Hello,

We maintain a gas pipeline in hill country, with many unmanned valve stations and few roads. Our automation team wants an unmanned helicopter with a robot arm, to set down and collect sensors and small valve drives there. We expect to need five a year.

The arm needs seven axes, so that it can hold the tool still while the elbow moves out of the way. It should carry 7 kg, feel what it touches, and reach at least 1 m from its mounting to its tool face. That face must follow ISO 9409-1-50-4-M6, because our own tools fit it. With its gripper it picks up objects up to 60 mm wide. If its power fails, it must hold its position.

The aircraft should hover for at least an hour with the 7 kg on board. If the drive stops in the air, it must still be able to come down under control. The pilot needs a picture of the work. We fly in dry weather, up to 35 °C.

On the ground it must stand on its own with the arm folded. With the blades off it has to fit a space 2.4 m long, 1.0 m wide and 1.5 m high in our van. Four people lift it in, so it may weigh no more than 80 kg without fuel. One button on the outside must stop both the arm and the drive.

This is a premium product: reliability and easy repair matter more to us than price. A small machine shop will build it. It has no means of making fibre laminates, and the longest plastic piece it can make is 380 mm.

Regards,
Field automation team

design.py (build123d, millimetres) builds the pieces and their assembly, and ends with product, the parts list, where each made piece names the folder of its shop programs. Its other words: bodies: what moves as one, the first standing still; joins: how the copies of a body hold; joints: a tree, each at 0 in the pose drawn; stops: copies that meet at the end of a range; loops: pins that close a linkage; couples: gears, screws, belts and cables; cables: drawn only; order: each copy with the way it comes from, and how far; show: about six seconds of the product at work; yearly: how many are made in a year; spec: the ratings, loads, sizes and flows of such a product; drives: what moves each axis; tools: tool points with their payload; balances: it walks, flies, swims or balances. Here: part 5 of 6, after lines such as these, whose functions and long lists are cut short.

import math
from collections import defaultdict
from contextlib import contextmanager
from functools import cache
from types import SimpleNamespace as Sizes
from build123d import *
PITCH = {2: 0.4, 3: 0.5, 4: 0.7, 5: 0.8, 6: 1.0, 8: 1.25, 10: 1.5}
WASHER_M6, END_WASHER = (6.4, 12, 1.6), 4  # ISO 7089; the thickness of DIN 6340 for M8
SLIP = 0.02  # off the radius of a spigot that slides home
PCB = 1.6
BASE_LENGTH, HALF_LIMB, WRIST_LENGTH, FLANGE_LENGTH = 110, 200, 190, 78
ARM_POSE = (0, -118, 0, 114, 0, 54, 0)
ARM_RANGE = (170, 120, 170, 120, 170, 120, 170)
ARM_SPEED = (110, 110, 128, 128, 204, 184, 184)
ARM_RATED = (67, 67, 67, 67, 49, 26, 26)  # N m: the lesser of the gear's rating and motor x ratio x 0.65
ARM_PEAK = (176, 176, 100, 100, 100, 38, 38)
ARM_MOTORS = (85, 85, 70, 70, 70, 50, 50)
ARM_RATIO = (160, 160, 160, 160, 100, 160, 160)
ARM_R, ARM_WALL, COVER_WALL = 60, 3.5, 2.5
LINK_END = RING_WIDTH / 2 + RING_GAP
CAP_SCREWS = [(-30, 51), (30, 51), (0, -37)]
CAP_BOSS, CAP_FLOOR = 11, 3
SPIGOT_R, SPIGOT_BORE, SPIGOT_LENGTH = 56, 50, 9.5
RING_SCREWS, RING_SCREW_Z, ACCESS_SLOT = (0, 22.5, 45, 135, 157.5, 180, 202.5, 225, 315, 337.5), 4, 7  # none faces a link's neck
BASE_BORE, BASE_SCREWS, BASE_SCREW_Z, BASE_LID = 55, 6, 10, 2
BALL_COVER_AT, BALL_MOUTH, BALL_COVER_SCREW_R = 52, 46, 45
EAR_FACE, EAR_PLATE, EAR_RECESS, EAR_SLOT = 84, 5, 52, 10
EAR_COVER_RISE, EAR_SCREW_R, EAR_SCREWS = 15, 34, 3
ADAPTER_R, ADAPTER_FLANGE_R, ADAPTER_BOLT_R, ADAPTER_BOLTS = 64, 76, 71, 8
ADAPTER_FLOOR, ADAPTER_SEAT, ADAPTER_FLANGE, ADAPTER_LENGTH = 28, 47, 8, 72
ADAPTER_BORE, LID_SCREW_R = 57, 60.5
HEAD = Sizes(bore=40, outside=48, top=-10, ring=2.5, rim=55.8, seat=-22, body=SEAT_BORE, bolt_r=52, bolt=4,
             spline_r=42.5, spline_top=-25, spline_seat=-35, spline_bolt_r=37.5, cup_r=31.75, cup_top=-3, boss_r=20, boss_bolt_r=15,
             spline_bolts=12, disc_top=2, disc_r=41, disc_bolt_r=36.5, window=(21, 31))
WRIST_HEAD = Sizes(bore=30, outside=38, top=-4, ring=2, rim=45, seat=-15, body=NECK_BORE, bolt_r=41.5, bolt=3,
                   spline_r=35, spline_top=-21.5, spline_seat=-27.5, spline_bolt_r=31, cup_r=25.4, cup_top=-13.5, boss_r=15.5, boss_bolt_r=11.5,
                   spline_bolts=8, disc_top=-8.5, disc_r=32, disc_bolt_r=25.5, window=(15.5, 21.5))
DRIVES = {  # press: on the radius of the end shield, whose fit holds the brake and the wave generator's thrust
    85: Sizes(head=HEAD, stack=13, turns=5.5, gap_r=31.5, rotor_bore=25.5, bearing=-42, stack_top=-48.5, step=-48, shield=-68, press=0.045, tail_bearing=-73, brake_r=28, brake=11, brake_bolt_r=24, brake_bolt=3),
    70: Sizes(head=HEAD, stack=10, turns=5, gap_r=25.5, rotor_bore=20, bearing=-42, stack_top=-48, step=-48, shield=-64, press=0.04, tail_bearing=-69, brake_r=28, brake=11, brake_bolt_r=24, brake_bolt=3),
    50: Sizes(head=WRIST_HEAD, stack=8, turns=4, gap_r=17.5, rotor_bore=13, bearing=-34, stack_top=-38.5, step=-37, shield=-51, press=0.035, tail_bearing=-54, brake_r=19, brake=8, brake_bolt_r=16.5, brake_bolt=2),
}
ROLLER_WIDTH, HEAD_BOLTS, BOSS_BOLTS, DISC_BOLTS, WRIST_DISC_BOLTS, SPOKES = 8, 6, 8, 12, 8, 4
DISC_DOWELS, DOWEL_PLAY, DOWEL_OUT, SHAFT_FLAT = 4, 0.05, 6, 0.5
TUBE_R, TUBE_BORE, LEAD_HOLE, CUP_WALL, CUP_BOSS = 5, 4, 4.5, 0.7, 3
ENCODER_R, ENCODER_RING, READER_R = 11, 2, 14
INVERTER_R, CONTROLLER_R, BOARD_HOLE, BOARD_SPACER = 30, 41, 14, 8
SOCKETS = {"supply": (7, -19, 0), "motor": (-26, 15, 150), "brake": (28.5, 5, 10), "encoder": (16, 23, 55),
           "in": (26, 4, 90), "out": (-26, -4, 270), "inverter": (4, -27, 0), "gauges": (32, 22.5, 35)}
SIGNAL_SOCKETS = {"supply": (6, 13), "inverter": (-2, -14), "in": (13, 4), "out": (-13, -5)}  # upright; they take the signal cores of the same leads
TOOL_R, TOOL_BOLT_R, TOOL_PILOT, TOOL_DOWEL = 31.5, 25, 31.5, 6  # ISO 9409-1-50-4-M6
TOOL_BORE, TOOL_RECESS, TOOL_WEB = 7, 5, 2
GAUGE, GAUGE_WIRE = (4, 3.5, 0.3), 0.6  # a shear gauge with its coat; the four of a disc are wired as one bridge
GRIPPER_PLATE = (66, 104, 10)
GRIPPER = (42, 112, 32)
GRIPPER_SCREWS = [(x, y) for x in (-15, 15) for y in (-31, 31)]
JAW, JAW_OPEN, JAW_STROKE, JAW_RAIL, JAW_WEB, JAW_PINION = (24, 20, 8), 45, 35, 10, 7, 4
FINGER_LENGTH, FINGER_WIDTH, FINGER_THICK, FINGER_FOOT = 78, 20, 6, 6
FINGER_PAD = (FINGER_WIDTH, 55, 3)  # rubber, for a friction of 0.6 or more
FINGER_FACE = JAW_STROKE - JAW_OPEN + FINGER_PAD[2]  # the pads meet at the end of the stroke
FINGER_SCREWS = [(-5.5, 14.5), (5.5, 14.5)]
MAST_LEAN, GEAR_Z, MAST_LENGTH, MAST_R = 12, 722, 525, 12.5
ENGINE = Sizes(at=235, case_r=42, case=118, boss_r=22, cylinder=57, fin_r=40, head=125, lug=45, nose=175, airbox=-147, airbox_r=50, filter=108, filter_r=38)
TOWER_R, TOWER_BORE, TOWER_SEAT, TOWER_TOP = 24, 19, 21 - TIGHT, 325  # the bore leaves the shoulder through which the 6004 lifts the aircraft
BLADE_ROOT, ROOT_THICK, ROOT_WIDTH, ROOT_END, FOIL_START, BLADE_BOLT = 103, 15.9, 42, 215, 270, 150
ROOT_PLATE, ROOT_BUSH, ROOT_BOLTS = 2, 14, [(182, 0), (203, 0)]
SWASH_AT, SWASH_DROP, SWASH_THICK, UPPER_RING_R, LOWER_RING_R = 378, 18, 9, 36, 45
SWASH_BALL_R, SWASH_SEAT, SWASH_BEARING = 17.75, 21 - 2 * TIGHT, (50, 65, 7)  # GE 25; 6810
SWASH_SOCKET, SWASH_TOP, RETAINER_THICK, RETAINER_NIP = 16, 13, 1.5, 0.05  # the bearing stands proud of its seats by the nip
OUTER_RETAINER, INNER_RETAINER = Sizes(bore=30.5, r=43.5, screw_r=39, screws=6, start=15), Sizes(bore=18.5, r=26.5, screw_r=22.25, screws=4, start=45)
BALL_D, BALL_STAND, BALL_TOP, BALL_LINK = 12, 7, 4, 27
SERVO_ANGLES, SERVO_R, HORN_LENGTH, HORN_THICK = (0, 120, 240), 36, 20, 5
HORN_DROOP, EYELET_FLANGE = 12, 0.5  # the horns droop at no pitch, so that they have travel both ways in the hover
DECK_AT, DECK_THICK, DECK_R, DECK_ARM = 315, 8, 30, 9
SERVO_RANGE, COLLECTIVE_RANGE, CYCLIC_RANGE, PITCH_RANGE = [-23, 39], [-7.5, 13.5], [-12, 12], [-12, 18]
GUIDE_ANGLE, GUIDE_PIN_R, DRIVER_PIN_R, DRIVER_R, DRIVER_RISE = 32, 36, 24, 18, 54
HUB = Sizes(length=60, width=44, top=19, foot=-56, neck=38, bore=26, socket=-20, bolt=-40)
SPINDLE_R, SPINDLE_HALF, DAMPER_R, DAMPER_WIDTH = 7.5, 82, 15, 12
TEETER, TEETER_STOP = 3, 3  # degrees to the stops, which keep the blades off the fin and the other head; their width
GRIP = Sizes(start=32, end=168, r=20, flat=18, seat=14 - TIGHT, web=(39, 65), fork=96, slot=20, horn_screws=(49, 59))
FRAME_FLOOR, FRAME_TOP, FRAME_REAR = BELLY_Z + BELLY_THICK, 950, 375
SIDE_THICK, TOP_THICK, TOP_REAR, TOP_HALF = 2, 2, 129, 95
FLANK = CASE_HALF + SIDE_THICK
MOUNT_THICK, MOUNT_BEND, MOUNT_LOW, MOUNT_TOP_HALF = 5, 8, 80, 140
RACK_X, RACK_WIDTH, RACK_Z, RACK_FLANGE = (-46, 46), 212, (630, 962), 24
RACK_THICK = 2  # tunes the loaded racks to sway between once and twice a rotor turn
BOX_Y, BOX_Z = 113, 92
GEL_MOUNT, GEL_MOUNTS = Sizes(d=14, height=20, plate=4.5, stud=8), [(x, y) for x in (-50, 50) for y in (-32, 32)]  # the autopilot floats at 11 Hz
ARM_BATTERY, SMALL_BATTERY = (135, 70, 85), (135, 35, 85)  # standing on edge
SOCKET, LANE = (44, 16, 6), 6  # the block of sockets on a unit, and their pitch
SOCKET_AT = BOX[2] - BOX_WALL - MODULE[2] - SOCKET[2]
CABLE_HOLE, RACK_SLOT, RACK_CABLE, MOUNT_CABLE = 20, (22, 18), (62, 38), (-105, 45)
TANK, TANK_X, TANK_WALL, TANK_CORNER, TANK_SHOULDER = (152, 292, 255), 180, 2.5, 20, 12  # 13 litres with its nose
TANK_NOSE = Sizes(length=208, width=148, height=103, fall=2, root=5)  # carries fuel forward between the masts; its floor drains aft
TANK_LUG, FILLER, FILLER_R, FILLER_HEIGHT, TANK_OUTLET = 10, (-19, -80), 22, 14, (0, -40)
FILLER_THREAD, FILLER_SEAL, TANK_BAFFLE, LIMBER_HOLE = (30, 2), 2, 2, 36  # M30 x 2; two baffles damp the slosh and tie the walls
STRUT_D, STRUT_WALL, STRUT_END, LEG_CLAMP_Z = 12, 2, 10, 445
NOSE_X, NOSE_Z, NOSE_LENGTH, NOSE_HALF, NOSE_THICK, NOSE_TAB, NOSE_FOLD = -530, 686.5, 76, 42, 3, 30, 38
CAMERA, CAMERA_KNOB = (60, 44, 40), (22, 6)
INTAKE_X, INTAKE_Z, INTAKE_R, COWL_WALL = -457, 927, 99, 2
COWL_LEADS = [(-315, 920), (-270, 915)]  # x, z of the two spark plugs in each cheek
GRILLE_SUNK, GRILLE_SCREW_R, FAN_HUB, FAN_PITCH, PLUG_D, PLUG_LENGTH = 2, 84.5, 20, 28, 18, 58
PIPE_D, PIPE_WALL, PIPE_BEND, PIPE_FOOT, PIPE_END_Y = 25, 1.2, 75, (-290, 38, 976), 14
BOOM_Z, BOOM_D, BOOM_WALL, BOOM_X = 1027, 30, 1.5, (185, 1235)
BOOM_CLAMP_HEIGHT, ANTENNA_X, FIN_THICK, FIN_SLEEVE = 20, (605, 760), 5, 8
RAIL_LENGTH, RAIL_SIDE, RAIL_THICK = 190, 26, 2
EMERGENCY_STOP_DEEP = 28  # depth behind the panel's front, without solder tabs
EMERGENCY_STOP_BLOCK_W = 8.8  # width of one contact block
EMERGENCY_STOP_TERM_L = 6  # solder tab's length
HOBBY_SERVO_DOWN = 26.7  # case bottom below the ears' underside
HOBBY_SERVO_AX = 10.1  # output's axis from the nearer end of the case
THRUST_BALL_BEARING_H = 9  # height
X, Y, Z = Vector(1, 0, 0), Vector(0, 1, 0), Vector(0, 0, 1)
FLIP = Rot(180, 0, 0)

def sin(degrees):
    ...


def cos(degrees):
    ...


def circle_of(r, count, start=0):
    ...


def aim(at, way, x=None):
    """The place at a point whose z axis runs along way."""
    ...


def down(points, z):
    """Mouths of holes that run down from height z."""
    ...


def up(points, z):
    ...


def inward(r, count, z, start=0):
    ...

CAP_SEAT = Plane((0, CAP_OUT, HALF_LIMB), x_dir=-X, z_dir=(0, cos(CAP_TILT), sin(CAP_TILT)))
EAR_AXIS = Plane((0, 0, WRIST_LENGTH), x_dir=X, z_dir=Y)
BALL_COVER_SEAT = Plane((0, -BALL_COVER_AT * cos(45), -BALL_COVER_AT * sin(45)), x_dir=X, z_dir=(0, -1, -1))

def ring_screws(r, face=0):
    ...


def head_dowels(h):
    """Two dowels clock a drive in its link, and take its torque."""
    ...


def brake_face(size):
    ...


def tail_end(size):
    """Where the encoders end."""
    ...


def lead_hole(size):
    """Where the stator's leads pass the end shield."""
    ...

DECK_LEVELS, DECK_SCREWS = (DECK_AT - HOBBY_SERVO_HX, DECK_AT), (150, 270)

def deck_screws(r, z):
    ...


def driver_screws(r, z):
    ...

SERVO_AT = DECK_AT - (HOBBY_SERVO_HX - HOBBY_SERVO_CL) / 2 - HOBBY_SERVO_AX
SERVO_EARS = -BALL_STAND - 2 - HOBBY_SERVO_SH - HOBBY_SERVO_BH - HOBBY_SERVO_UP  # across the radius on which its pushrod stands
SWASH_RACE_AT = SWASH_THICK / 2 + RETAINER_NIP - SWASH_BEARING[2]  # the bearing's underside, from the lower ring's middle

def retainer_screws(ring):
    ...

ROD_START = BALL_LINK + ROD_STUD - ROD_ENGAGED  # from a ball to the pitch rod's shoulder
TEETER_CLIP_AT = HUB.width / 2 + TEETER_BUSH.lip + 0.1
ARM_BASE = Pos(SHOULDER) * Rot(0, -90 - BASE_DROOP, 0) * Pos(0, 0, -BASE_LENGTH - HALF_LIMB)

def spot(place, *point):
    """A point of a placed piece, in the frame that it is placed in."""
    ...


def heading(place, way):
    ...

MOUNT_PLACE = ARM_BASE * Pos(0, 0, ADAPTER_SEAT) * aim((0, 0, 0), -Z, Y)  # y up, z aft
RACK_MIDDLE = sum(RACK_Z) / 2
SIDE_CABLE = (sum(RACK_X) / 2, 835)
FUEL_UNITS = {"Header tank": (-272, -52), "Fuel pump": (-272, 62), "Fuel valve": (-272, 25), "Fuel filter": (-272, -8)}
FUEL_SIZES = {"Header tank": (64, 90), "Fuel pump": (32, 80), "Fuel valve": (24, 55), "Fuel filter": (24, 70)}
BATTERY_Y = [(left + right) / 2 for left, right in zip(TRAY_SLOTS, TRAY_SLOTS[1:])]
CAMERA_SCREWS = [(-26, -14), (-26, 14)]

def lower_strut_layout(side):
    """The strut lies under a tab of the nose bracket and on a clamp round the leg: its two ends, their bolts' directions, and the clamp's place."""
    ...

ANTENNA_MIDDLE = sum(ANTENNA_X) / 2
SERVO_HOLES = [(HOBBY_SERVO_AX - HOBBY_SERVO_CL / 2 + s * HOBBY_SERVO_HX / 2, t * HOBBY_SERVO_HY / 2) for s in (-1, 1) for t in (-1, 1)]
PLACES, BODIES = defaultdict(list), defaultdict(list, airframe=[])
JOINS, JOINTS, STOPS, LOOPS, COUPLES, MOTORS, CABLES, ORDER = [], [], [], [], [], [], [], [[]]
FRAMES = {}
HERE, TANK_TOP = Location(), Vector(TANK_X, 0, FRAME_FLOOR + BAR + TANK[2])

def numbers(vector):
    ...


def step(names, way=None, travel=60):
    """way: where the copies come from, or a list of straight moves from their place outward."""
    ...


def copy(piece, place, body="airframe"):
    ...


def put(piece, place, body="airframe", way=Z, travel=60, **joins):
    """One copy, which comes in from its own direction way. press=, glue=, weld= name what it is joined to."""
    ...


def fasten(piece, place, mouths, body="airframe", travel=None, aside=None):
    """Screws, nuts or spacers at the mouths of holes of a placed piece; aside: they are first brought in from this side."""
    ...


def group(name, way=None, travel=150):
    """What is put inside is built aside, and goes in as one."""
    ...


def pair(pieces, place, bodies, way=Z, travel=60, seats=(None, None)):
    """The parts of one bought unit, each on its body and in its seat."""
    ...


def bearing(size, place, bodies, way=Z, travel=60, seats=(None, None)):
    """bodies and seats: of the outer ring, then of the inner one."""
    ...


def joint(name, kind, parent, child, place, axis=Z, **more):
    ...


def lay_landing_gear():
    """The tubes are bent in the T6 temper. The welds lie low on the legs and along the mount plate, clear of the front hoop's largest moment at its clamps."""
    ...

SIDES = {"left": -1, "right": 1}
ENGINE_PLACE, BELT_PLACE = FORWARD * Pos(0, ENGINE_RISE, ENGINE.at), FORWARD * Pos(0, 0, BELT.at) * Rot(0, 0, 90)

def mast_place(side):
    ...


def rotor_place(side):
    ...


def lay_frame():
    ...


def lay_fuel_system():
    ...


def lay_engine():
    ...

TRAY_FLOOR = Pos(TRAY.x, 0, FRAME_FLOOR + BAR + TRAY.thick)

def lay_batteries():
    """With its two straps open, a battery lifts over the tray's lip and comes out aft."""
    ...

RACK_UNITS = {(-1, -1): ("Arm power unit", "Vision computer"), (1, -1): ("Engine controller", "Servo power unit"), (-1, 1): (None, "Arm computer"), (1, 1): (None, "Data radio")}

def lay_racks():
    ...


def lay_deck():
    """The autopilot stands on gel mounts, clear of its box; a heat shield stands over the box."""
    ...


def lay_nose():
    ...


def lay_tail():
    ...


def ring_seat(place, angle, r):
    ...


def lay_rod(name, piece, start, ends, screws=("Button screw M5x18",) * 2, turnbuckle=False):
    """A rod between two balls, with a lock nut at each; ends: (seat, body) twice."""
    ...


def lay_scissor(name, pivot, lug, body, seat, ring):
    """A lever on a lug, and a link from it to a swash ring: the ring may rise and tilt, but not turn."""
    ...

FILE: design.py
def lay_controls(side):
    fixed, turning, rotor = mast_place(side), rotor_place(side), f"{side} rotor"
    lower, upper, slider = f"{side} lower ring", f"{side} upper ring", f"{side} swash ball"
    for z in DECK_LEVELS:
        deck = put("Servo deck", fixed * Pos(0, 0, z), travel=260)
        fasten("Dog screw M4x8", fixed, deck_screws(TOWER_R, z))
    horns = []
    for k, angle in enumerate(SERVO_ANGLES):
        name, place = f"{side} servo {k + 1}", fixed * Rot(0, 0, angle) * aim((SERVO_R, SERVO_EARS, SERVO_AT), Y, Z)
        with group(f"{name} with eyelets", heading(place, Y), 60):
            servo = pair(("Servo", "Servo output", "Servo lead"), place, ("airframe", name, "airframe"))[:2]
            fasten("Servo eyelet", place, up(SERVO_HOLES, 0), travel=10, aside=Y * 80)
        FRAMES[name] = place
        fasten("Cap screw M3x10", place, up(SERVO_HOLES, -EYELET_FLANGE), travel=60)
        horn = place * Pos(0, 0, -SERVO_EARS - BALL_STAND - HORN_THICK) * Rot(0, 0, 90 + HORN_DROOP)
        put("Servo horn", horn, name, travel=6)
        fasten("Button screw M3x6", horn, down([(0, 0)], HORN_THICK), name)
        horns.append((horn * Pos(HORN_LENGTH, 0, HORN_THICK + BALL_STAND), name))
        joint(name, "hinge", "airframe", name, place, -Z, range=SERVO_RANGE)
        MOTORS.append({"joint": name, "by": servo, "rated": 1.1, "peak": 3.2, "speed": 460})
    centre, under = turning * Pos(0, 0, SWASH_AT), fixed * Pos(0, 0, SWASH_AT - SWASH_DROP)
    with group(f"{side} swashplate", heading(fixed, Z), 180):
        below, above = centre * Pos(0, 0, SWASH_RACE_AT - SWASH_DROP), under * Pos(0, 0, SWASH_RACE_AT + SWASH_BEARING[2])
        _, race = bearing("6810", below, (lower, upper), seats=(put("Lower swash ring", under, lower), None))
        put("Outer retainer", above, lower)
        fasten("Button screw M3x8", above, down(retainer_screws(OUTER_RETAINER), RETAINER_THICK), lower)
        ring = put("Upper swash ring", centre, upper, press=race)
        put("Inner retainer", below * Pos(0, 0, -RETAINER_THICK), upper, -Z)
        fasten("Button screw M3x8", below, up(retainer_screws(INNER_RETAINER), -RETAINER_THICK), upper)
        pair(("Swash socket", "Swash ball"), centre, (upper, slider), seats=(ring, None))
        put("Bore circlip", centre * Pos(0, 0, SWASH_SOCKET / 2), upper, snap=ring)
    joint(f"{side} collective", "slide", rotor, slider, centre, range=COLLECTIVE_RANGE)
    joint(f"{side} cyclic", "ball", slider, upper, centre, range={"tilt": CYCLIC_RANGE, "lean": CYCLIC_RANGE, "turn": [-5, 5]})
    joint(lower, "hinge", upper, lower, under)
    for k, (horn, angle) in enumerate(zip(horns, SERVO_ANGLES)):
        seat = ring_seat(under, angle, LOWER_RING_R)
        length = (seat.position - horn[0].position).length
        lay_rod(f"{side} pushrod {k + 1}", "Stud M5x30", (length + 30) / 2, (horn, (seat, lower)), ("Button screw M5x16", "Button screw M5x18"))
    lay_scissor(f"{side} guide", fixed * Rot(0, 0, GUIDE_ANGLE) * Pos(GUIDE_PIN_R, 0, DECK_AT), deck, "airframe", ring_seat(under, GUIDE_ANGLE, LOWER_RING_R), lower)
    collar = centre * Pos(0, 0, DRIVER_RISE)
    driver = put("Swash driver", collar, rotor, travel=110)
    fasten("Dog screw M4x8", collar, driver_screws(MAST_R - SLIP, 0), rotor)
    lay_scissor(f"{side} driver", collar * Pos(DRIVER_PIN_R, 0), driver, rotor, ring_seat(centre, 0, UPPER_RING_R), upper)


def lay_head(side):
    rotor, teeter, upper = f"{side} rotor", f"{side} spindle", f"{side} upper ring"
    top = rotor_place(side) * Pos(0, 0, MAST_LENGTH)
    hub = put("Hub", top, rotor)
    fasten("Cap screw M8x55", top, [((0, HUB.width / 2, HUB.bolt), -Y)], rotor)
    fasten("Locknut M8", top, [((0, -HUB.width / 2, HUB.bolt), Y)], rotor)
    spindle = put("Spindle", top * Rot(0, 90, 0), teeter, travel=130)
    pin = put("Teeter pin", top * aim((0, 0, 0), Y), teeter, press=spindle)
    for way in (Y, -Y):
        put("Teeter bush", top * aim(way * HUB.width / 2, way), rotor, travel=20, press=hub)
        put("Shaft circlip", top * aim(way * TEETER_CLIP_AT, way, Z), teeter, travel=20, snap=pin)
    joint(f"{side} teeter", "hinge", rotor, teeter, top, Y, range=[-TEETER, TEETER], holds_by=[f"Damper-{len(PLACES['Damper']) + 1}", spindle])
    for k in range(2):
        body = f"{side} blade {k + 1}"
        blade = top * Rot(0, 0, 180 * k) * (HERE if side == "left" else FLIP)  # the left rotor turns anticlockwise from above
        grip = blade * Rot(0, 90, 0)
        put("Damper", grip * Pos(0, 0, HUB.length / 2 - TEETER_STOP - DAMPER_WIDTH), rotor, travel=80, press=hub)
        STOPS.append({"joint": f"{side} teeter", "at": (-TEETER, TEETER)[k], "between": [put("Teeter stop", grip, teeter), hub]})
        with group(body, heading(grip, Z), 80):
            barrel = put("Blade grip", grip, body)
            bearing("6902", grip * Pos(0, 0, GRIP.start), (body, teeter), -Z, seats=(barrel, spindle))
            put("Grip sleeve", grip * Pos(0, 0, GRIP.web[0]), teeter, travel=140)
            bearing("6902", grip * Pos(0, 0, GRIP.web[1]), (body, teeter), Z, 110, (barrel, spindle))
            put("Pitch horn", blade, body, Y)
            fasten("Cap screw M4x12", blade, [((x, GRIP.flat + 6, 0), -Y) for x in GRIP.horn_screws], body)
        put("Thrust shim", grip * Pos(0, 0, GRIP.web[1] + 7), body, travel=100)
        pair(("Thrust housing washer", "Thrust shaft washer", "Thrust balls"), grip * Pos(0, 0, SPINDLE_HALF - THRUST_BALL_BEARING_H), (body, teeter, teeter), Z, 100, (None, spindle))
        put("End washer", grip * Pos(0, 0, SPINDLE_HALF), teeter, travel=90)
        fasten("Cap screw M8x20", grip, down([(0, 0)], SPINDLE_HALF + END_WASHER), teeter, 110)
        FRAMES[body] = blade
        joint(f"{side} pitch {k + 1}", "hinge", teeter, body, grip, Z * -SIDES[side], range=PITCH_RANGE)
        seat = ring_seat(blade, 90, UPPER_RING_R)
        below = Pos(heading(top, Z) * (SWASH_AT - MAST_LENGTH)) * seat
        lay_rod(f"{side} pitch link {k + 1}", "Pitch rod", ROD_START, ((below, upper), (seat, body)), turnbuckle=True)

def lay_blades(side):
    for body in (f"{side} blade 1", f"{side} blade 2"):
        place, face = FRAMES[body], ROOT_THICK / 2 + ROOT_PLATE
        bolt = place * (HERE if side == "left" else FLIP)
        with group(f"{body} with weight", heading(place, X), 80):
            blade = put("Blade", place, body)
            put("Nose weight", place, body, Y, glue=blade)
            put("Blade tail", place, body, -Y, glue=blade)
            plates = [put("Root plate", place * half * Pos(0, 0, ROOT_THICK / 2), body, glue=blade) for half in (HERE, FLIP)]
            put("Root bush", place * Pos(BLADE_BOLT, 0), body, glue=[blade, *plates])
            fasten("Button screw M5x30", bolt, down(ROOT_BOLTS, face), body)
            fasten("Locknut M5", bolt, up(ROOT_BOLTS, -face), body)
        fasten("Cap screw M10x50", bolt, down([(BLADE_BOLT, 0)], GRIP.flat), body)
        fasten("Locknut M10", bolt, up([(BLADE_BOLT, 0)], -GRIP.flat), body)


# ---------------------------------------------------------------- arm
DRIVE_NAMES = {85: "Shoulder", 70: "Elbow", 50: "Wrist"}


def put_board(axis, kind, place, body, way=Z):
    put(f"{kind.capitalize()} board", place, body, way)
    FRAMES[f"J{axis} {kind}"] = place, body


def lay_drive(axis, place, fixed, output, clocked):
    """One joint cartridge, built aside and bolted into its link; place is its output face; its output is turned to the x axis of clocked."""
    size = ARM_MOTORS[axis - 1]
    d, h, kind, motor = DRIVES[size], DRIVES[size].head, DRIVE_NAMES[size], f"J{axis} motor"
    big, ratio = h is HEAD, ARM_RATIO[axis - 1]
    gear, frame, bolt = f"Gear {25 if big else 20}/{ratio}", "Joint" if big else "Wrist", f"M{h.bolt}"
    at = lambda z: place * Pos(0, 0, z)
    turned = aim(place.position, heading(place, Z), heading(clocked, X))
    back, posts = brake_face(size) - d.brake, circle_of(d.brake_bolt_r, 3, 90)
    with group(f"J{axis} drive", heading(place, Z), 130):
        housing = put(f"{kind} housing", place, fixed)
        for x, y in head_dowels(h):
            put(f"Dowel {h.bolt}x16", place * Pos(x, y, h.seat - DOWEL_OUT), fixed, press=housing)
        put(f"{kind} stator", place, fixed, -Z, glue=housing)
        with group(motor, heading(place, -Z), 80):
            shaft = put(f"{kind} shaft", place, motor)
            put("Tube bush", at(tail_end(size) + ENCODER_RING + 0.5), motor, -Z, press=shaft)  # steadies the tube that carries the output encoder
            magnets = put(f"{kind} magnet rotor", place, motor, glue=shaft)
            bearing("6802", at(d.bearing), (fixed, motor), seats=(housing, shaft))
            tail, _ = bearing("6802", at(d.tail_bearing), (fixed, motor), -Z, seats=(None, shaft))
        shield = put(f"{kind} shield", place, fixed, -Z, press=[housing, tail])
        put("Lead bush", place * aim((*lead_hole(size), brake_face(size)), -Z), fixed, glue=shield)
        brake, _ = pair((f"{frame} brake", f"{frame} brake disc"), at(brake_face(size)), (fixed, motor), -Z)
        put("Motor encoder ring", at(back - 0.5 - ENCODER_RING), motor, -Z, glue=shaft)
        generator = put(f"{gear} wave generator", place, motor, glue=shaft)
        put(f"{gear} circular spline", place, fixed)
        fasten(f"Cap screw {bolt}x{16 if big else 10}", place, down(circle_of(h.spline_bolt_r, h.spline_bolts, 15), h.spline_top), fixed, 50)
        if big:
            with group(f"J{axis} bearing", heading(place, Z)):
                flange = put("Output flange", turned, output)
                for x, y in circle_of(h.disc_bolt_r, DISC_DOWELS, 45):
                    put("Dowel 3x16", turned * Pos(x, y, h.disc_top) * FLIP, output, -Z, press=flange)
                put("Outer clamp ring", at(h.top), fixed, -Z)
                bearing("Joint roller", at(h.top - ROLLER_WIDTH), (fixed, output), -Z, seats=(None, flange))
                put("Inner clamp ring", turned, output, -Z)
        with group(f"J{axis} sensor", heading(place, Z)):
            wheel = put("Torque disc" if big else "Wrist torque disc", turned, output)
            for k in range(SPOKES):  # every second grid lies across the others: torque stretches two arms of the bridge and shortens two
                put("Strain gauge", turned * Rot(0, 0, 360 * k / SPOKES) * Pos(sum(h.window) / 2, 0, h.disc_top) * Rot(0, 0, 90 * (k % 2)), output, travel=10, glue=wheel)
            FRAMES[f"J{axis} disc"] = turned * Pos(0, 0, h.disc_top + GAUGE[2]), output
            tube = put(f"{kind} tube", turned, output, -Z, glue=wheel)
            cup = put(f"{gear} flexspline", turned, output, -Z, 110)
            fasten(f"Cap screw M{h.bolt + 1}x8", turned, up(circle_of(h.boss_bolt_r, BOSS_BOLTS), h.cup_top - CUP_BOSS), output, 50)
        if big:
            fasten("Cap screw M3x20", turned, down([p for k, p in enumerate(circle_of(h.disc_bolt_r, DISC_BOLTS, 90)) if k % 4], h.disc_top), output)
        else:
            bearing("Wrist roller", at(h.top - ROLLER_WIDTH), (fixed, output))
            put("Wrist clamp ring", at(h.top), fixed)
            flange = put("Tool flange", turned, output)
            fasten("Cap screw M3x10", turned, down(circle_of(h.disc_bolt_r, WRIST_DISC_BOLTS, 22.5), -3.3), output)
            put("Dowel 6x12", turned * Pos(TOOL_BOLT_R, 0, -7.5), output, press=flange)
            put("Flange bush", turned * Pos(0, 0, -TOOL_RECESS), output, glue=flange)
        put("Output encoder ring", at(tail_end(size)), output, -Z, glue=tube)
        put("Encoder reader", at(tail_end(size)), fixed, -Z, glue=brake)
        if big:
            fasten("Board spacer", place, up(posts, back), fixed)
            put_board(axis, "inverter", at(back - BOARD_SPACER) * Rot(0, 180, 0), fixed)
            fasten("Cap screw M3x25", place, up(posts, back - BOARD_SPACER - PCB), fixed)
        else:
            fasten("Cap screw M2x12", place, up(posts, back), fixed)
    fasten("Cap screw M4x25" if big else "Button screw M3x20", place, down(circle_of(h.bolt_r, HEAD_BOLTS), h.top + h.ring), fixed, 45)
    if big:
        posts, boards = circle_of(h.disc_bolt_r, 3, 90), 3 if axis == 5 else 1  # the forearm also holds both wrist controllers
        for k in range(boards):
            fasten("Board spacer", turned, down(posts, h.disc_top + k * (BOARD_SPACER + PCB)), output)
            put_board(axis + boards - 1 - k, "controller", turned * Pos(0, 0, h.disc_top + BOARD_SPACER + k * (BOARD_SPACER + PCB)), output)
        fasten(f"Cap screw M3x{20 + 10 * boards}", turned, down(posts, h.disc_top + boards * (BOARD_SPACER + PCB)), output)
    joint(motor, "hinge", fixed, motor, place)
    sense = round(heading(place, Z).dot(Vector(next(j["axis"] for j in JOINTS if j["name"] == f"J{axis}")))) * (-1 if axis == 6 else 1)
    COUPLES.append({"follows": motor, "drive": f"J{axis}", "ratio": -ratio * sense, "between": [generator, cup], "unit": True})
    MOTORS.append({"joint": f"J{axis}", "by": [f"{kind} stator-{len(PLACES[kind + ' stator'])}", magnets], "rated": ARM_RATED[axis - 1], "peak": ARM_PEAK[axis - 1], "speed": ARM_SPEED[axis - 1], "brake": True})
    FRAMES[f"J{axis}"] = place


def arm_axis(axis, place, way):
    reach, pose = ARM_RANGE[axis - 1], ARM_POSE[axis - 1]
    joint(f"J{axis}", "hinge", f"link {axis - 1}" if axis > 1 else "airframe", f"link {axis}", place, way, range=[-reach - pose, reach - pose])
    return place * Rot(*(way * pose))


def lay_limb_joint(axis, face, piece, place):
    """A drive at face (z toward the next link), and that link screwed into its silver ring."""
    drive, body = face * Pos(0, 0, LINK_END - SPIGOT_LENGTH), f"link {axis}"
    lay_drive(axis, drive, f"link {axis - 1}" if axis > 1 else "airframe", body, place)
    put(piece, place, body, heading(place.inverse() * face, Z))
    ring = aim(drive.position, heading(drive, Z), heading(place, X))
    for angle, mouth in zip(RING_SCREWS, ring_screws(ARM_R - 0.15)):
        in_crook = axis == 4 and angle in (135, 157.5)  # tightened with the elbow straight
        fasten("Countersunk screw M3x10", ring, [mouth], body, aside=Vector(-50, -45, 75) if in_crook else None)
    FRAMES[body] = place


def lay_arm():
    put("Arm base", ARM_BASE)
    place = ARM_BASE * Pos(0, 0, BASE_LENGTH)
    for axis, hand in ((1, HERE), (3, Rot(0, 0, 180))):
        place = arm_axis(axis, place, Z)
        lay_limb_joint(axis, place, "Pitch link", place * hand)
        face = place * hand * aim((0, 0, HALF_LIMB), -Y, X)
        place = arm_axis(axis + 1, place * Pos(0, 0, HALF_LIMB), Y) * Pos(0, 0, HALF_LIMB)
        lay_limb_joint(axis + 1, face, "Roll link", place * hand * FLIP)
    place = arm_axis(5, place, Z)
    lay_limb_joint(5, place, "Wrist link", place)
    for axis in range(1, 5):
        put("Link cap", FRAMES[f"link {axis}"], f"link {axis}", CAP_SEAT.z_dir)
        fasten("Cap screw M3x8", FRAMES[f"link {axis}"] * Location(CAP_SEAT), down(CAP_SCREWS, CAP_FLOOR), f"link {axis}", 40)
    ear, ball = place * Location(EAR_AXIS), arm_axis(6, place * Pos(0, 0, WRIST_LENGTH), Y)
    flange = arm_axis(7, ball * Pos(0, 0, FLANGE_LENGTH), Z)
    with group("wrist", heading(ear, -Z)):
        put("Wrist ball", ball, "link 6")
        lay_drive(6, ball * aim((0, EAR_FACE, 0), Y, X), "link 6", "link 5", ear)
        lay_drive(7, ball * Pos(0, 0, FLANGE_LENGTH) * Rot(0, 0, 180), "link 6", "link 7", flange)
        cover, posts = ball * Location(BALL_COVER_SEAT), circle_of(DRIVES[70].brake_bolt_r, 3, 90)
        with group("wrist inverters", heading(cover, Z)):
            put("Ball cover", cover, "link 6")
            put_board(6, "inverter", cover * Rot(0, 180, 0), "link 6")
            fasten("Board spacer", cover, up(posts, -PCB), "link 6")
            put_board(7, "inverter", cover * Pos(0, 0, -PCB - BOARD_SPACER) * Rot(0, 180, 0), "link 6")
            fasten("Tapping screw 2.9x19", cover, up(posts, -2 * PCB - BOARD_SPACER), "link 6")
        fasten("Cap screw M3x8", cover, down(circle_of(BALL_COVER_SCREW_R, 4, 45), CAP_FLOOR), "link 6", 30)
    fasten("Cap screw M6x12", ear, down(circle_of(TOOL_BOLT_R, 4, 45), EAR_FACE + EAR_PLATE), "link 5")
    put("Ear cover", ear * Pos(0, 0, EAR_FACE + EAR_PLATE), "link 5")
    fasten("Cap screw M3x8", ear, down(circle_of(EAR_SCREW_R, EAR_SCREWS, 30), EAR_FACE + EAR_PLATE + CAP_FLOOR), "link 5", 30)
    FRAMES.update({"link 6": ball, "link 7": flange})


def lay_gripper():
    flange = FRAMES["link 7"]
    put("Gripper plate", flange, "link 7")
    fasten("Cap screw M6x12", flange, down(circle_of(TOOL_BOLT_R, 4, 45), GRIPPER_PLATE[2] - 6), "link 7")
    base = flange * Pos(0, 0, GRIPPER_PLATE[2])
    jaws = [base * Rot(0, 0, 180 * k) * Pos(0, JAW_OPEN, GRIPPER[2] + JAW[2]) for k in range(2)]
    names = [copy("Gripper", base, "link 7"), *[copy("Gripper jaw", jaw, f"finger {k + 1}") for k, jaw in enumerate(jaws)], copy("Gripper pinion", base, "gripper pinion")]
    step(names, heading(base, Z))
    fasten("Cap screw M4x30", base, down(GRIPPER_SCREWS, 22), "link 7", 60)
    for k, jaw in enumerate(jaws):
        finger = put(("Red finger", "White finger")[k], jaw, f"finger {k + 1}")
        put("Finger pad", jaw * aim((0, FINGER_FACE, FINGER_LENGTH - FINGER_PAD[1] / 2), -Y, X), f"finger {k + 1}", travel=20, glue=finger)
        fasten("Cap screw M4x12", jaw, down(FINGER_SCREWS, FINGER_FOOT), f"finger {k + 1}")
        joint(f"finger {k + 1}", "slide", "link 7", f"finger {k + 1}", jaw, -Y, range=[0, JAW_STROKE])
    joint("gripper pinion", "hinge", "link 7", "gripper pinion", base, -Z)
    COUPLES.append({"follows": "gripper pinion", "drive": "finger 1", "ratio": 1 / math.radians(JAW_PINION), "between": [names[3], names[1]], "unit": True})
    COUPLES.append({"follows": "finger 2", "drive": "gripper pinion", "ratio": math.radians(JAW_PINION), "between": [names[2], names[3]], "unit": True})
    MOTORS.append({"joint": "finger 1", "by": [names[0], names[3]], "rated": 140, "peak": 200, "speed": 100, "brake": True})


def lay_payload():
    adapter = put("Arm adapter", ARM_BASE)
    fasten("Cap screw M5x12", ARM_BASE, up(circle_of(ADAPTER_BOLT_R, ADAPTER_BOLTS, 180 / ADAPTER_BOLTS), ADAPTER_SEAT - MOUNT_THICK))
    with group("arm", heading(ARM_BASE, Z), 110):
        lay_arm()
        lay_gripper()
    for at, way in inward(ADAPTER_R, 2, BASE_SCREW_Z, 90):
        put("Dowel 6x12", ARM_BASE * aim(at, way), way=-Z, travel=20, press=adapter)
    fasten("Button screw M4x10", ARM_BASE, inward(ADAPTER_R, BASE_SCREWS, BASE_SCREW_Z))
    lid = ARM_BASE * Pos(0, 0, -ADAPTER_FLOOR - BASE_LID)
    with group("base lid", heading(lid, -Z), 40):
        put("Base lid", lid)
        put("Arm socket", lid * FLIP)
        fasten("Thin nut M16", lid, down([(0, 0)], BASE_LID))
    fasten("Cap screw M3x8", lid, up(circle_of(LID_SCREW_R, 4, 45), 0))


def lay_out():
    with group("landing gear"):
        lay_landing_gear()
    lay_frame()
    lay_racks()
    lay_fuel_system()
    lay_batteries()
    lay_engine()
    for side in SIDES:
        lay_controls(side)
        lay_head(side)
    lay_deck()
    lay_nose()
    lay_tail()
    lay_payload()
    for side in SIDES:
        lay_blades(side)
    lay_aircraft_cables()
    lay_arm_cables()


# ================================================================ cables and hoses
def via(place, point, way, body="airframe"):
    """A point that a cable passes, and its direction there, given on a placed piece."""
    return [body, numbers(spot(place, Vector(point))), numbers(heading(place, Vector(way)).normalized())]


def laid(place, *points, body="airframe"):
    return [via(place, point, way, body) for point, way in points]


def backward(points):
    return [[body, at, [-v for v in way]] for body, at, way in points[::-1]]


def cable(d, colour, points):
    CABLES.append({"d": d, "finish": f"{colour} plastic", "through": points})


def out_of_box(unit, lane):
    """From a unit's socket to the slot in its rack plate, heading for the middle of the rack."""
    (side, facing), level = next((key, 2 * units.index(unit) - 1) for key, units in RACK_UNITS.items() if unit in units)
    x, y, z = RACK_X[facing > 0], side * (FLANK + RACK_CABLE[0] + LANE * lane), RACK_MIDDLE + level * RACK_CABLE[1]
    socket = (x + facing * (RACK_THICK + SOCKET_AT), side * (FLANK + BOX_Y + LANE * lane), RACK_MIDDLE + level * BOX_Z)
    return laid(HERE, (socket, -X * facing), ((x + facing * 22, (y + socket[1]) / 2, (z + socket[2]) / 2), (0, -side, -level)), ((x, y, z), -X * facing))


def through_flank(side, lane):
    """In through the window of a side plate, and round the tower: ahead of it for lanes under 0."""
    x, z = math.copysign(22, lane), SIDE_CABLE[1] + LANE * (abs(lane) - 3)
    return laid(HERE, ((x, side * (FLANK + 8), z), -Y * side), ((2 * x, side * 120, z + 5), (x / 40, -side, 0)))


OVER_TANK, BESIDE_NOSE, BEFORE_NOSE = TANK_TOP.Z + 7, TANK_NOSE.width / 2 + 14, TANK_X - TANK[0] / 2 - TANK_NOSE.length - 16  # z, y and x at which leads pass the tank


def to_battery(k, side, lane):
    """From a flank up over the tank, down behind it, and over a battery to its socket."""
    y, run, height, end = BATTERY_Y[k], side * (96 + 8 * lane), ARM_BATTERY[2], ARM_BATTERY[0] / 2 + SOCKET[2]
    tank = laid(Pos(TANK_X, 0, OVER_TANK), ((-TANK[0] / 2 - 30, run - side * 12, -45), Z), ((-TANK[0] / 2, run, 0), X), ((TANK[0] / 2 - 10, run, 0), X), ((TANK[0] / 2 + 6 * lane, run, -35), -Z))
    return tank + laid(TRAY_FLOOR, ((0, y, height + 6), X), ((end - 6, y, height + 6), X), ((end + 20, y, 0.8 * height), -Z), ((end, y, height / 2), -X))


def to_autopilot(x, y):
    """Up through the deck to the autopilot's socket."""
    return laid(HERE, ((x, y, FRAME_TOP - 5), Z), ((x, y / 2, FRAME_TOP + TOP_THICK + GEL_MOUNT.height - SOCKET[2]), Z))


def fuel_port(piece, end, leaving=False):
    (x, y), (d, length) = FUEL_UNITS[piece], FUEL_SIZES[piece]
    return [via(HERE, (x + end * length / 2, y, FRAME_FLOOR + d / 2 + 10), X * end * (1 if leaving else -1))]


def lay_hoses():
    outlet = TANK_TOP + (*TANK_OUTLET, 10)
    cable(5, "#c8b84a", laid(HERE, (outlet, Z), (outlet + (-17, 0, 17), -X), (outlet + (-33, 0, 6), (-0.5, 0, -1)), (outlet + (-53, 0, -6), -X), ((BEFORE_NOSE + 20, outlet.Y, outlet.Z - 6), -X),
                             ((BEFORE_NOSE - 25, -85, 880), (-0.4, -0.6, -1)), ((-185, -102, 745), (-0.3, 0, -1)), ((-208, -75, 698), (0, 1, -0.4))) + fuel_port("Header tank", 1))
    for a, b, end, turn in (("Header tank", "Fuel filter", -1, (-336, -30, 681)), ("Fuel filter", "Fuel pump", 1, (-200, 27, 660)), ("Fuel pump", "Fuel valve", -1, (-330, 43, 674))):
        cable(5, "#c8b84a", fuel_port(a, end, True) + laid(HERE, (turn, Y * (FUEL_UNITS[b][1] - FUEL_UNITS[a][1]))) + fuel_port(b, end))
    cable(4, "#c8b84a", fuel_port("Fuel valve", 1, True) + laid(HERE, ((-228, 25, 692), Z)) + laid(ENGINE_PLACE, ((0, ENGINE.airbox - ENGINE.airbox_r, 20), Y)))


def lay_aircraft_cables():
    for k, (unit, lane, side, level, window) in enumerate((("Arm power unit", 2, -1, -1, 4), ("Servo power unit", 2, 1, 1, 2), ("Engine controller", 2, 1, -1, 4), ("Arm power unit", 1, -1, -1, 3))):
        middle = laid(HERE, ((0, side * (FLANK + 55), RACK_MIDDLE + level * 40), (0.3, -side, 0)))
        cable(5, "red", backward(out_of_box(unit, lane) + middle + through_flank(side, window) + to_battery(k, side, window)))
    for k, (unit, lane, side, window) in enumerate((("Servo power unit", 1, 1, -5), ("Data radio", 0, 1, 5), ("Arm computer", 0, -1, 5), ("Engine controller", 1, 1, -3))):
        x = math.copysign(14, window)
        over = laid(HERE, ((4 * x - 3 * k, side * BESIDE_NOSE, OVER_TANK - 35), Z), ((3 * x - 3 * k, side * 55, OVER_TANK + 4), (-x / 25, -side, 0)))
        cable(4, "black", out_of_box(unit, lane) + through_flank(side, window) + over + to_autopilot(x, 5 * side * (-1 if k > 2 else 1)))
    cable(4, "blue", out_of_box("Vision computer", 1) + backward(out_of_box("Arm computer", 1)))
    cable(4, "black", out_of_box("Arm power unit", -1) + backward(out_of_box("Arm computer", -1)))
    for side, s in SIDES.items():
        for k, angle in enumerate(SERVO_ANGLES):
            lead, x = 4 - HOBBY_SERVO_DOWN, 6 * (k - 1)
            start = laid(FRAMES[f"{side} servo {k + 1}"], ((HOBBY_SERVO_AX + 9.8, 0, lead), X), ((30, 0, lead - 8), -Z), ((20, 0, lead - 16), -X), ((-35, 0, lead - 8), -X))
            gap = math.copysign(42, start[-1][1][0]) + x
            cable(2.5, "red", start + laid(HERE, ((gap, s * 112, FRAME_TOP + 4), -Z), ((gap / 2, s * 60, OVER_TANK + 4), (-gap / 100, -s, 0))) + to_autopilot(x, s * 8))
    harness = laid(HERE, ((-285, 104, 755), -X)) + laid(ENGINE_PLACE, ((-ENGINE.airbox_r, ENGINE.airbox, ENGINE.filter - 20), X))
    pump = laid(HERE, ((-232, 106, 738), (-1, -0.3, -0.5)), ((*FUEL_UNITS["Fuel pump"], FRAME_FLOOR + 42), -Z))
    for d, lane, window, end in ((6, 0, -2, harness), (4, -1, -1, pump)):
        cable(d, "#d8502a", out_of_box("Engine controller", lane) + through_flank(1, window) + laid(HERE, ((-140, 100 - 8 * lane, 812), (-1, 0, -0.3))) + end)
    cable(2.5, "black", laid(HERE, ((-285, FUEL_UNITS["Fuel pump"][1], FRAME_FLOOR + 42), Z), ((-285, 44, 706), -Y), ((-285, FUEL_UNITS["Fuel valve"][1], FRAME_FLOOR + 34), -Z)))
    for s in (-1, 1):  # from the spark plugs down to the coils
        for x, z in COWL_LEADS:
            coil = (x / 2 - 140, s * (ENGINE.airbox_r + 16), INTAKE_Z + ENGINE.airbox)
            cable(6, "black", laid(HERE, ((x, s * (ENGINE.head + PLUG_LENGTH), z), Y * s), ((x + 25, s * 208, 875), (0.4, 0, -1)), ((x + 25, s * 140, 795), (0, -s, -0.5)), (coil, -Y * s)))
    sensor = laid(HERE, ((PIPE_FOOT[0] + 12, 0, INTAKE_Z + ENGINE.case_r), Z), ((-255, -25, 1016), (0.6, -1, 0.1)), ((-225, -110, 1000), (0.4, -1, -0.4)), ((-165, -165, 958), (1, -0.4, -0.7)))
    cable(4, "red", sensor + laid(HERE, ((-139, -178, 935), (0.2, 0, -1)), ((-139, -FLANK, 915), Y), ((-90, -65, OVER_TANK + 7), (1, 1, 0))) + to_autopilot(-7, 0))  # the engine's temperature, over the cowl
    tabs = lambda s: laid(FRAMES["Stop button"], ((s * 10, 20, -60), (-s / 2, -1, 0)), ((s * EMERGENCY_STOP_BLOCK_W / 2, 6.6, -EMERGENCY_STOP_DEEP - EMERGENCY_STOP_TERM_L), Z))
    cable(4, "yellow", out_of_box("Arm power unit", 0) + through_flank(-1, -2) + laid(HERE, ((-125, -100, 818), -X)) + tabs(1))
    cable(4, "yellow", out_of_box("Engine controller", -2) + through_flank(1, -4) + laid(HERE, ((-95, BESIDE_NOSE, 834), (-1, -0.4, 0)), ((BEFORE_NOSE - 10, 20, 830), -Y), ((-160, -76, 818), (-1, -0.5, -0.4))) + tabs(-1))
    rear, front, bolt, *_ = lower_strut_layout(1)
    run, beside = (front - rear).normalized(), bolt * (STRUT_D / 2 + 3)
    camera = Vector(NOSE_X + CAMERA_SCREWS[0][0] + 8 - CAMERA[0] / 2, CAMERA[1] / 2, NOSE_Z + NOSE_THICK + CAMERA[2] / 2)
    cable(5, "blue", out_of_box("Vision computer", 0) + through_flank(-1, -4) + laid(HERE, ((-90, -BESIDE_NOSE, 850), (-1, 0.4, 0)), ((BEFORE_NOSE, -40, 850), Y), ((BEFORE_NOSE, 50, 850), Y),
          ((-135, 118, 800), (-0.5, 0.3, -1)), ((-245, 142, 715), (-1, 0.3, -0.6)), ((-275, 230, 590), (0, 0.7, -1)),
          (rear + run * 70 + beside, run), (front - run * 50 + beside, run), (camera + (0, 55, -25), (-0.3, -0.3, 1)), (camera, -Y)))
    aerial = Vector(ANTENNA_MIDDLE + 20, -36, BOOM_Z + BOOM_CLAMP_HEIGHT + RAIL_THICK + 3)
    cable(3, "black", laid(HERE, (aerial, -Y), (aerial + (0, -16, -50), (-0.5, 0, -1)), ((568, -85, 905), (-1, -0.5, -0.5)), ((410, -140, 830), (-1, 0, -0.2)),
                            ((FRAME_REAR - 10, -110, 875), (-0.3, 0.5, 1)), ((290, -8, OVER_TANK), -X), ((60, -8, OVER_TANK + 4), -X)) + to_autopilot(0, 0))
    hole = laid(MOUNT_PLACE, ((*MOUNT_CABLE, -25), Z), ((*MOUNT_CABLE, 15), Z))
    socket = laid(ARM_BASE, ((10, -45, -70), Y), ((0, 0, -28), Z))
    cable(6, "black", out_of_box("Arm power unit", -2) + laid(HERE, ((10, -FLANK - 25, 720), -Z), ((20, -FLANK - 20, 625), (0.2, 0.2, -1))) + hole + socket)
    lay_hoses()


def on_board(board, *points):
    place, body = FRAMES[board]
    return laid(place, *points, body=body)


def plug(board, name):
    """The end of a lead, in its socket on a board."""
    x, y, way = SOCKETS[name]
    return on_board(board, ((x, y, PCB + 2.5), (-cos(way), -sin(way), 0)))


def lay_signal_cores(board, name):
    """They leave a lead just before its power plug, for their own socket."""
    x, y, way = SOCKETS[name]
    start, end = Vector(x + 4 * cos(way), y + 4 * sin(way), PCB + 2.5), Vector(*SIGNAL_SOCKETS[name], PCB + 4.3)
    run = (end - start).normalized()
    cable(1.2, "grey", on_board(board, (start, run + Z * 0.4), (end, run - Z * 0.4)))


def through_drive(axis, lane):
    """Along a drive's centre tube, from its tail to its output."""
    place, size = FRAMES[f"J{axis}"], ARM_MOTORS[axis - 1]
    fixed, output = FRAMES[f"J{axis} inverter"][1], "link 5" if axis == 6 else f"link {axis}"
    tail, head = (tail_end(size) - 5, 14) if size > 50 else (tail_end(size), 0)
    return [via(place, (*lane, tail), Z, fixed), via(place, (*lane, head), Z, output)]


def lay_drive_leads(axis):
    """Motor, brake and encoder leads go round the inverter's rim to their sockets."""
    place, size = FRAMES[f"J{axis}"], ARM_MOTORS[axis - 1]
    d, board, side = DRIVES[size], f"J{axis} inverter", 1 if size > 50 else -1
    reader = Vector(cos(125), sin(-125 if axis == 6 else 125))
    starts = {"motor": (2, "red", [((*lead_hole(size), d.stack_top - d.stack - d.turns), -Z), ((*lead_hole(size), brake_face(size) - 8), -Z)]),
              "brake": (1.2, "blue", [((-d.brake_r, 5, brake_face(size) - d.brake + 3), (-1, 0, -0.6))]),
              "encoder": (1.2, "grey", [(reader * READER_R + Z * (tail_end(size) + 2), reader)])}
    for name, (wire, colour, start) in starts.items():
        x, y, way = SOCKETS[name]
        rim = Vector(x, y, PCB + 2.5) + Vector(cos(way), sin(way), -side) * 3.2 * wire
        cable(wire, colour, laid(place, *start, body=FRAMES[board][1]) + on_board(board, (rim, Z * side)) + plug(board, name))


def lay_bridge(axis):
    """A wire from each gauge of a torque disc to the next."""
    r = sum(DRIVES[ARM_MOTORS[axis - 1]].head.window) / 2
    for start in range(0, 360, 360 // SPOKES):
        angles = (start + 2, start + 180 / SPOKES, start + 360 / SPOKES - 2)
        cable(GAUGE_WIRE, "white", on_board(f"J{axis} disc", *[((r * cos(a), r * sin(a), GAUGE_WIRE / 2), (-sin(a), cos(a), 0)) for a in angles]))


def up_the_neck(x, inset=0):
    """Through link 5 to the axis of J6."""
    way = [((30, 66), (1, 0.7)), ((58, 100), (0.55, 0.8)), ((74, 131), (0.2, 1)), ((86, 142), (1, 0)), ((95, 152), (0, 1)), ((98, 179), (0, 1))]
    return laid(FRAMES["link 5"], *[(Vector(x, *at) + X.cross(Vector(0, *run)).normalized() * inset, (0, *run)) for at, run in way], body="link 5")


def lay_wrist_gauge_leads():
    """J6's disc turns with the forearm; J7's lead goes down its own tube, across the ball and up J6's tube."""
    gauge, lane = sum(WRIST_HEAD.window) / 2, (0, -2.8)
    starts = {6: on_board("J6 disc", ((0, gauge, 0.5), -Y), ((0, 8, 0.5), -Y), ((0, 4.8, 4), Z)),
              7: on_board("J7 disc", ((0, -gauge, 0.5), Y), ((0, -6.2, 0.65), Y), ((*lane, -2.8), -Z)) + backward(through_drive(7, lane)[:1])
              + laid(FRAMES["link 6"], ((-3, 4.5, 0), (-0.3, 1, -0.6)), body="link 6") + through_drive(6, lane)}
    for axis, x in ((6, -1.4), (7, 1.4)):
        controller = f"J{axis} controller"
        rim = on_board(controller, ((30, 21 + x, 34), (1, 0.3, -1)), ((37, 26 + x, 9), -Z))
        cable(1, "white", starts[axis] + backward(up_the_neck(x, 1.8)) + rim + plug(controller, "gauges"))

def lay_arm_cables():
    """The loom runs from controller to controller through the hollow shafts, where it twists as the joint turns.

    Its cores have thin ETFE walls: 1 mm2 for the bus, 0.5 for an inverter, 0.03 for signals. Each lead is threaded before its second plug is fitted
    """
    through_link = {1: [((-15, 20, 70), (0.1, 0.7, 0.7)), ((-16, 85, 140), (0, 0.55, 0.8)), ((-12, 110, 187), (0.3, 0, 1))],
                    0: [((-20, 50, 180), (0.3, 0.5, -1)), ((-5, 48, 125), (0, -0.7, -0.7)), ((0, 15, 110), -Y)]}
    source = laid(ARM_BASE, ((0, 0, 14 - ADAPTER_FLOOR - BASE_LID), Z))
    for axis in range(1, 6):
        controller, inverter, link = f"J{axis} controller", f"J{axis} inverter", f"link {axis}"
        cable(4, "black", source + through_drive(axis, (-1.5, 0)) + on_board(controller, ((3, 15, 21), (0.4, 1, 0)), ((23, 22, 13), (1, -0.8, -0.7))) + plug(controller, "in"))
        cable(3, "orange", backward(plug(inverter, "supply")) + on_board(inverter, ((18, -10, 9), (0, 1, 0.3)), ((8, 0, 11), -X)) + through_drive(axis, (2.2, 0))
              + on_board(controller, ((12, -8, 16), (1, -1, 0)), ((16, -23, 11), (-0.6, -1, -0.5))) + plug(controller, "inverter"))
        cable(1, "white", on_board(f"J{axis} disc", ((sum(HEAD.window) / 2, 0, 0), (0.5, 0.5, 1))) + on_board(controller, ((33, 22, -3.5), (cos(35), sin(35), 0)), ((37, 26, 0.3), Z)) + plug(controller, "gauges"))
        source = backward(plug(controller, "out")) + on_board(controller, ((-24, -15, 20), Z)) + laid(FRAMES[link], *through_link[axis % 2], body=link)
    for lane, board, name, end in (((-2, 0), "J6", "inverter", "J6 inverter"), ((2, 0), "J7", "inverter", "J7 inverter"), ((0, 2.3), "J7", "out", None)):
        x, controller = 1.4 * lane[0], f"{board} controller"
        rim = [((22, -37, 5), (1, -0.5, 0.2)), ((32, -33, 30), Z)] if end else [((-24, -26, 4.5), -Y), ((-30, -36, 12), Z), ((-31, -34, 30), Z)]
        if end:
            ball = on_board(end, ((24, -26, 22), (0.3, -0.3, -1))) + plug(end, "supply")
        else:
            ball = laid(FRAMES["link 6"], ((-14, 0, -10), (-0.5, -0.5, -0.5)), ((-6, -12, -10), (1, 0.2, 0.3)), body="link 6") + through_drive(7, (0, 0)) + laid(FRAMES["link 7"], ((0, 0, GRIPPER_PLATE[2]), Z), body="link 7")
        cable(2.5, "orange", backward(plug(controller, name)) + on_board(controller, *rim) + up_the_neck(x) + backward(through_drive(6, lane)) + ball)
    for upper, lower in (("J5 controller", "J6 controller"), ("J6 controller", "J7 controller")):
        rim = on_board(upper, ((-20, -41, 4), (1, -0.5, 0)), ((18, -43, -2), (1, 0.4, -0.1)), ((46, -8, -5.5), Y), ((39, 14, -5.5), -X))
        cable(3, "black", backward(plug(upper, "out")) + rim + plug(lower, "in"))
    lay_wrist_gauge_leads()
    for axis in range(1, 8):
        lay_drive_leads(axis)
        lay_bridge(axis)
        for name in SIGNAL_SOCKETS:
            lay_signal_cores(f"J{axis} {'inverter' if name == 'supply' else 'controller'}", name)


# ================================================================ the product
def threaded(mouths, d, depth, pitch=None):
    return [{"male": False, "d": d, "pitch": pitch or PITCH[d], "from": numbers(at), "to": numbers(Vector(at) + way * depth)} for at, way in mouths]


def tapped(points, d=4, z=0, depth=9):
    return threaded(up(points, z), d, depth)


def unit(name, material, finish, grams, threads=None, **more):
    return {"bought": name, "material": material, "finish": finish, "grams": grams, **({"threads": threads} if threads else {}), **more}


def copies(piece, shape):
    return [place * shape for place in PLACES[piece]]


PIECES = {
    "Skid": {"folder": "skid", "material": "aluminium 6061-T6", "finish": "black paint"},
    "Hoop": {"folder": "hoop", "material": "aluminium 6061-T6", "finish": "black paint"},
    "Left brace": {"folder": "left_brace", "material": "aluminium 6061-T6", "finish": "black paint"},
    "Right brace": {"folder": "right_brace", "material": "aluminium 6061-T6", "finish": "black paint"},
    "Outer gusset": {"folder": "outer_gusset", "material": "aluminium 6061-T6", "finish": "black paint"},
    "Inner gusset": {"folder": "inner_gusset", "material": "aluminium 6061-T6", "finish": "black paint"},
    "Mount plate": {"folder": "mount_plate", "material": "aluminium 5052-H32", "finish": "black paint"},
    "Tube clamp": {"folder": "tube_clamp", "material": "aluminium 6061-T6", "finish": "#1e1f21 paint"},
    "Belly plate": {"folder": "belly_plate", "material": "aluminium 6061-T6", "finish": "#1e1f21 paint"},
    "Cross bar": {"folder": "cross_bar", "material": "aluminium 6061-T6", "finish": "#1e1f21 paint"},
    "Gearbox rear": {"folder": "gearbox_rear", "material": "aluminium 6061-T6", "finish": "#1e1f21 paint"},
    "Side shaft": {"folder": "side_shaft", "material": "alloy steel 42CrMo4", "finish": "steel"},
    "Shaft sleeve": {"folder": "shaft_sleeve", "material": "alloy steel 42CrMo4", "finish": "steel"},
    "Tower": {"folder": "tower", "material": "aluminium 6061-T6", "finish": "#1e1f21 paint"},
    "Mast": {"folder": "mast", "material": "alloy steel 42CrMo4", "finish": "steel"},
    "Gearbox front": {"folder": "gearbox_front", "material": "aluminium 6061-T6", "finish": "#1e1f21 paint"},
    "Side wheel": {"folder": "side_wheel", "material": "case-hardening steel 16MnCr5", "finish": "steel"},
    "Layshaft": {"folder": "layshaft", "material": "case-hardening steel 16MnCr5", "finish": "steel"},
    "Gear cover": {"folder": "gear_cover", "material": "aluminium 6061-T6", "finish": "#1e1f21 paint"},
    "Side plate": {"folder": "side_plate", "material": "aluminium 6061-T6", "finish": "#1e1f21 paint"},
    "Rack plate": {"folder": "rack_plate", "material": "aluminium 5052-H32", "finish": "#1e1f21 paint"},
    "Equipment box": {"folder": "equipment_box", "material": "PA12", "finish": "#26282a plastic"},
    "Computer box": {"folder": "computer_box", "material": "PA12", "finish": "#26282a plastic"},
    "Rack spacer": {"folder": "rack_spacer", "material": "aluminium 6061-T6", "finish": "aluminium"},
    "Fuel tank": {"folder": "fuel_tank", "material": "PA12", "finish": "#26282a plastic",
                  "threads": threaded(down([FILLER], TANK[2] + FILLER_HEIGHT), FILLER_THREAD[0], FILLER_HEIGHT + TANK_WALL, FILLER_THREAD[1])},
    "Battery tray": {"folder": "battery_tray", "material": "aluminium 5052-H32", "finish": "#1e1f21 paint"},
    "Lower engine post": {"folder": "lower_engine_post", "material": "aluminium 6061-T6", "finish": "#1e1f21 paint"},
    "Upper engine post": {"folder": "upper_engine_post", "material": "aluminium 6061-T6", "finish": "#1e1f21 paint"},
    "Engine plate": {"folder": "engine_plate", "material": "aluminium 7075-T6", "finish": "#1e1f21 paint"},
    "Cowl": {"folder": "cowl", "material": "PA12", "finish": "white paint"},
    "Fan guard": {"folder": "fan_guard", "material": "aluminium 6061-T6", "finish": "#1e1f21 paint"},
    "Grille": {"folder": "grille", "material": "aluminium 6061-T6", "finish": "#e6e7e8 paint"},
    "Servo deck": {"folder": "servo_deck", "material": "aluminium 6061-T6", "finish": "#1e1f21 paint"},
    "Upper swash ring": {"folder": "upper_swash_ring", "material": "aluminium 7075-T6", "finish": "aluminium"},
    "Lower swash ring": {"folder": "lower_swash_ring", "material": "aluminium 7075-T6", "finish": "aluminium"},
    "Outer retainer": {"folder": "outer_retainer", "material": "stainless steel 304", "finish": "stainless steel"},
    "Inner retainer": {"folder": "inner_retainer", "material": "stainless steel 304", "finish": "stainless steel"},
    "Scissor link": {"folder": "scissor_link", "material": "stainless steel 304", "finish": "stainless steel"},
    "Scissor lever": {"folder": "scissor_lever", "material": "aluminium 7075-T6", "finish": "aluminium"},
    "Swash driver": {"folder": "swash_driver", "material": "aluminium 7075-T6", "finish": "aluminium"},
    "Hub": {"folder": "hub", "material": "aluminium 7075-T6", "finish": "#1e1f21 paint"},
    "Spindle": {"folder": "spindle", "material": "alloy steel 42CrMo4", "finish": "steel"},
    "Teeter pin": {"folder": "teeter_pin", "material": "alloy steel 42CrMo4", "finish": "steel"},
    "Teeter stop": {"folder": "teeter_stop", "material": "stainless steel 304", "finish": "stainless steel"},
    "Blade grip": {"folder": "blade_grip", "material": "aluminium 7075-T6", "finish": "#1e1f21 paint"},
    "Pitch horn": {"folder": "pitch_horn", "material": "aluminium 7075-T6", "finish": "#1e1f21 paint"},
    "Pitch rod": {"folder": "pitch_rod", "material": "stainless steel 304", "finish": "stainless steel"},
    "Top deck": {"folder": "top_deck", "material": "aluminium 6061-T6", "finish": "#1e1f21 paint"},
    "Heat shield": {"folder": "heat_shield", "material": "aluminium 6061-T6", "finish": "aluminium"},
    "Upper strut": {"folder": "upper_strut", "material": "aluminium 6061-T6", "finish": "aluminium"},
    "Nose bracket": {"folder": "nose_bracket", "material": "aluminium 5052-H32", "finish": "#1e1f21 paint"},
    "Leg clamp": {"folder": "tube_clamp", "material": "aluminium 6061-T6", "finish": "aluminium"},
    "Left strut": {"folder": "left_strut", "material": "aluminium 6061-T6", "finish": "aluminium"},
    "Right strut": {"folder": "right_strut", "material": "aluminium 6061-T6", "finish": "aluminium"},
    "Boom saddle": {"folder": "boom_saddle", "material": "aluminium 6061-T6", "finish": "#1e1f21 paint"},
    "Boom": {"folder": "boom", "material": "aluminium 6061-T6", "finish": "#1e1f21 paint"},
    "Boom clamp": {"folder": "boom_clamp", "material": "aluminium 6061-T6", "finish": "#1e1f21 paint"},
    "Fin": {"folder": "fin", "material": "aluminium 7075-T6", "finish": "#1e1f21 paint"},
    "Fin collar": {"folder": "fin_collar", "material": "aluminium 6061-T6", "finish": "#1e1f21 paint"},
    "Antenna rail": {"folder": "antenna_rail", "material": "aluminium 5052-H32", "finish": "#1e1f21 paint"},
    "Silencer": {"folder": "silencer", "material": "titanium grade 2", "finish": "polished titanium"},
    "Baffle": {"folder": "baffle", "material": "titanium grade 2", "finish": "polished titanium"},
    "Transfer tube": {"folder": "transfer_tube", "material": "titanium grade 2", "finish": "polished titanium"},
    "Collector": {"folder": "collector", "material": "titanium grade 2", "finish": "polished titanium"},
    "Tail cone": {"folder": "tail_cone", "material": "titanium grade 2", "finish": "polished titanium"},
    "Exhaust pipe": {"folder": "exhaust_pipe", "material": "titanium grade 2", "finish": "polished titanium"},
    "Exhaust flange": {"folder": "exhaust_flange", "material": "titanium grade 2", "finish": "polished titanium"},
    "Silencer stay": {"folder": "silencer_stay", "material": "titanium grade 2", "finish": "polished titanium"},
    "Arm adapter": {"folder": "arm_adapter", "material": "aluminium 6061-T6", "finish": "aluminium"},
    "Arm base": {"folder": "arm_base", "material": "aluminium 6061-T6", "finish": "#f0641e paint"},
    "Shoulder housing": {"folder": "shoulder_housing", "material": "aluminium 7075-T6", "finish": "aluminium"},
    "Shoulder shaft": {"folder": "shoulder_shaft", "material": "alloy steel 42CrMo4", "finish": "steel"},
    "Shoulder shield": {"folder": "shoulder_shield", "material": "aluminium 6061-T6", "finish": "aluminium"},
    "Output flange": {"folder": "output_flange", "material": "aluminium 7075-T6", "finish": "aluminium"},
    "Outer clamp ring": {"folder": "outer_clamp_ring", "material": "aluminium 7075-T6", "finish": "aluminium"},
    "Inner clamp ring": {"folder": "inner_clamp_ring", "material": "aluminium 7075-T6", "finish": "aluminium"},
    "Torque disc": {"folder": "torque_disc", "material": "alloy steel 42CrMo4", "finish": "steel"},
    "Shoulder tube": {"folder": "shoulder_tube", "material": "aluminium 6061-T6", "finish": "aluminium"},
    "Inverter board": {"folder": "inverter_board", "material": "FR4", "finish": "green"},
    "Controller board": {"folder": "controller_board", "material": "FR4", "finish": "green"},
    "Pitch link": {"folder": "pitch_link", "material": "aluminium A356", "finish": "#f0641e paint"},
    "Roll link": {"folder": "roll_link", "material": "aluminium A356", "finish": "#f0641e paint"},
    "Elbow housing": {"folder": "elbow_housing", "material": "aluminium 7075-T6", "finish": "aluminium"},
    "Elbow shaft": {"folder": "elbow_shaft", "material": "alloy steel 42CrMo4", "finish": "steel"},
    "Elbow shield": {"folder": "elbow_shield", "material": "aluminium 6061-T6", "finish": "aluminium"},
    "Elbow tube": {"folder": "elbow_tube", "material": "aluminium 6061-T6", "finish": "aluminium"},
    "Wrist link": {"folder": "wrist_link", "material": "aluminium A356", "finish": "#f0641e paint"},
    "Link cap": {"folder": "link_cap", "material": "PA12", "finish": "#c4c6c8 paint"},
    "Wrist ball": {"folder": "wrist_ball", "material": "aluminium A356", "finish": "black paint"},
    "Wrist housing": {"folder": "wrist_housing", "material": "aluminium 7075-T6", "finish": "#1e1f21 paint"},
    "Wrist shaft": {"folder": "wrist_shaft", "material": "alloy steel 42CrMo4", "finish": "steel"},
    "Wrist shield": {"folder": "wrist_shield", "material": "aluminium 6061-T6", "finish": "aluminium"},
    "Wrist torque disc": {"folder": "wrist_torque_disc", "material": "alloy steel 42CrMo4", "finish": "steel"},
    "Wrist tube": {"folder": "wrist_tube", "material": "aluminium 6061-T6", "finish": "aluminium"},
    "Wrist clamp ring": {"folder": "wrist_clamp_ring", "material": "aluminium 7075-T6", "finish": "#1e1f21 paint"},
    "Tool flange": {"folder": "tool_flange", "material": "aluminium 7075-T6", "finish": "aluminium"},
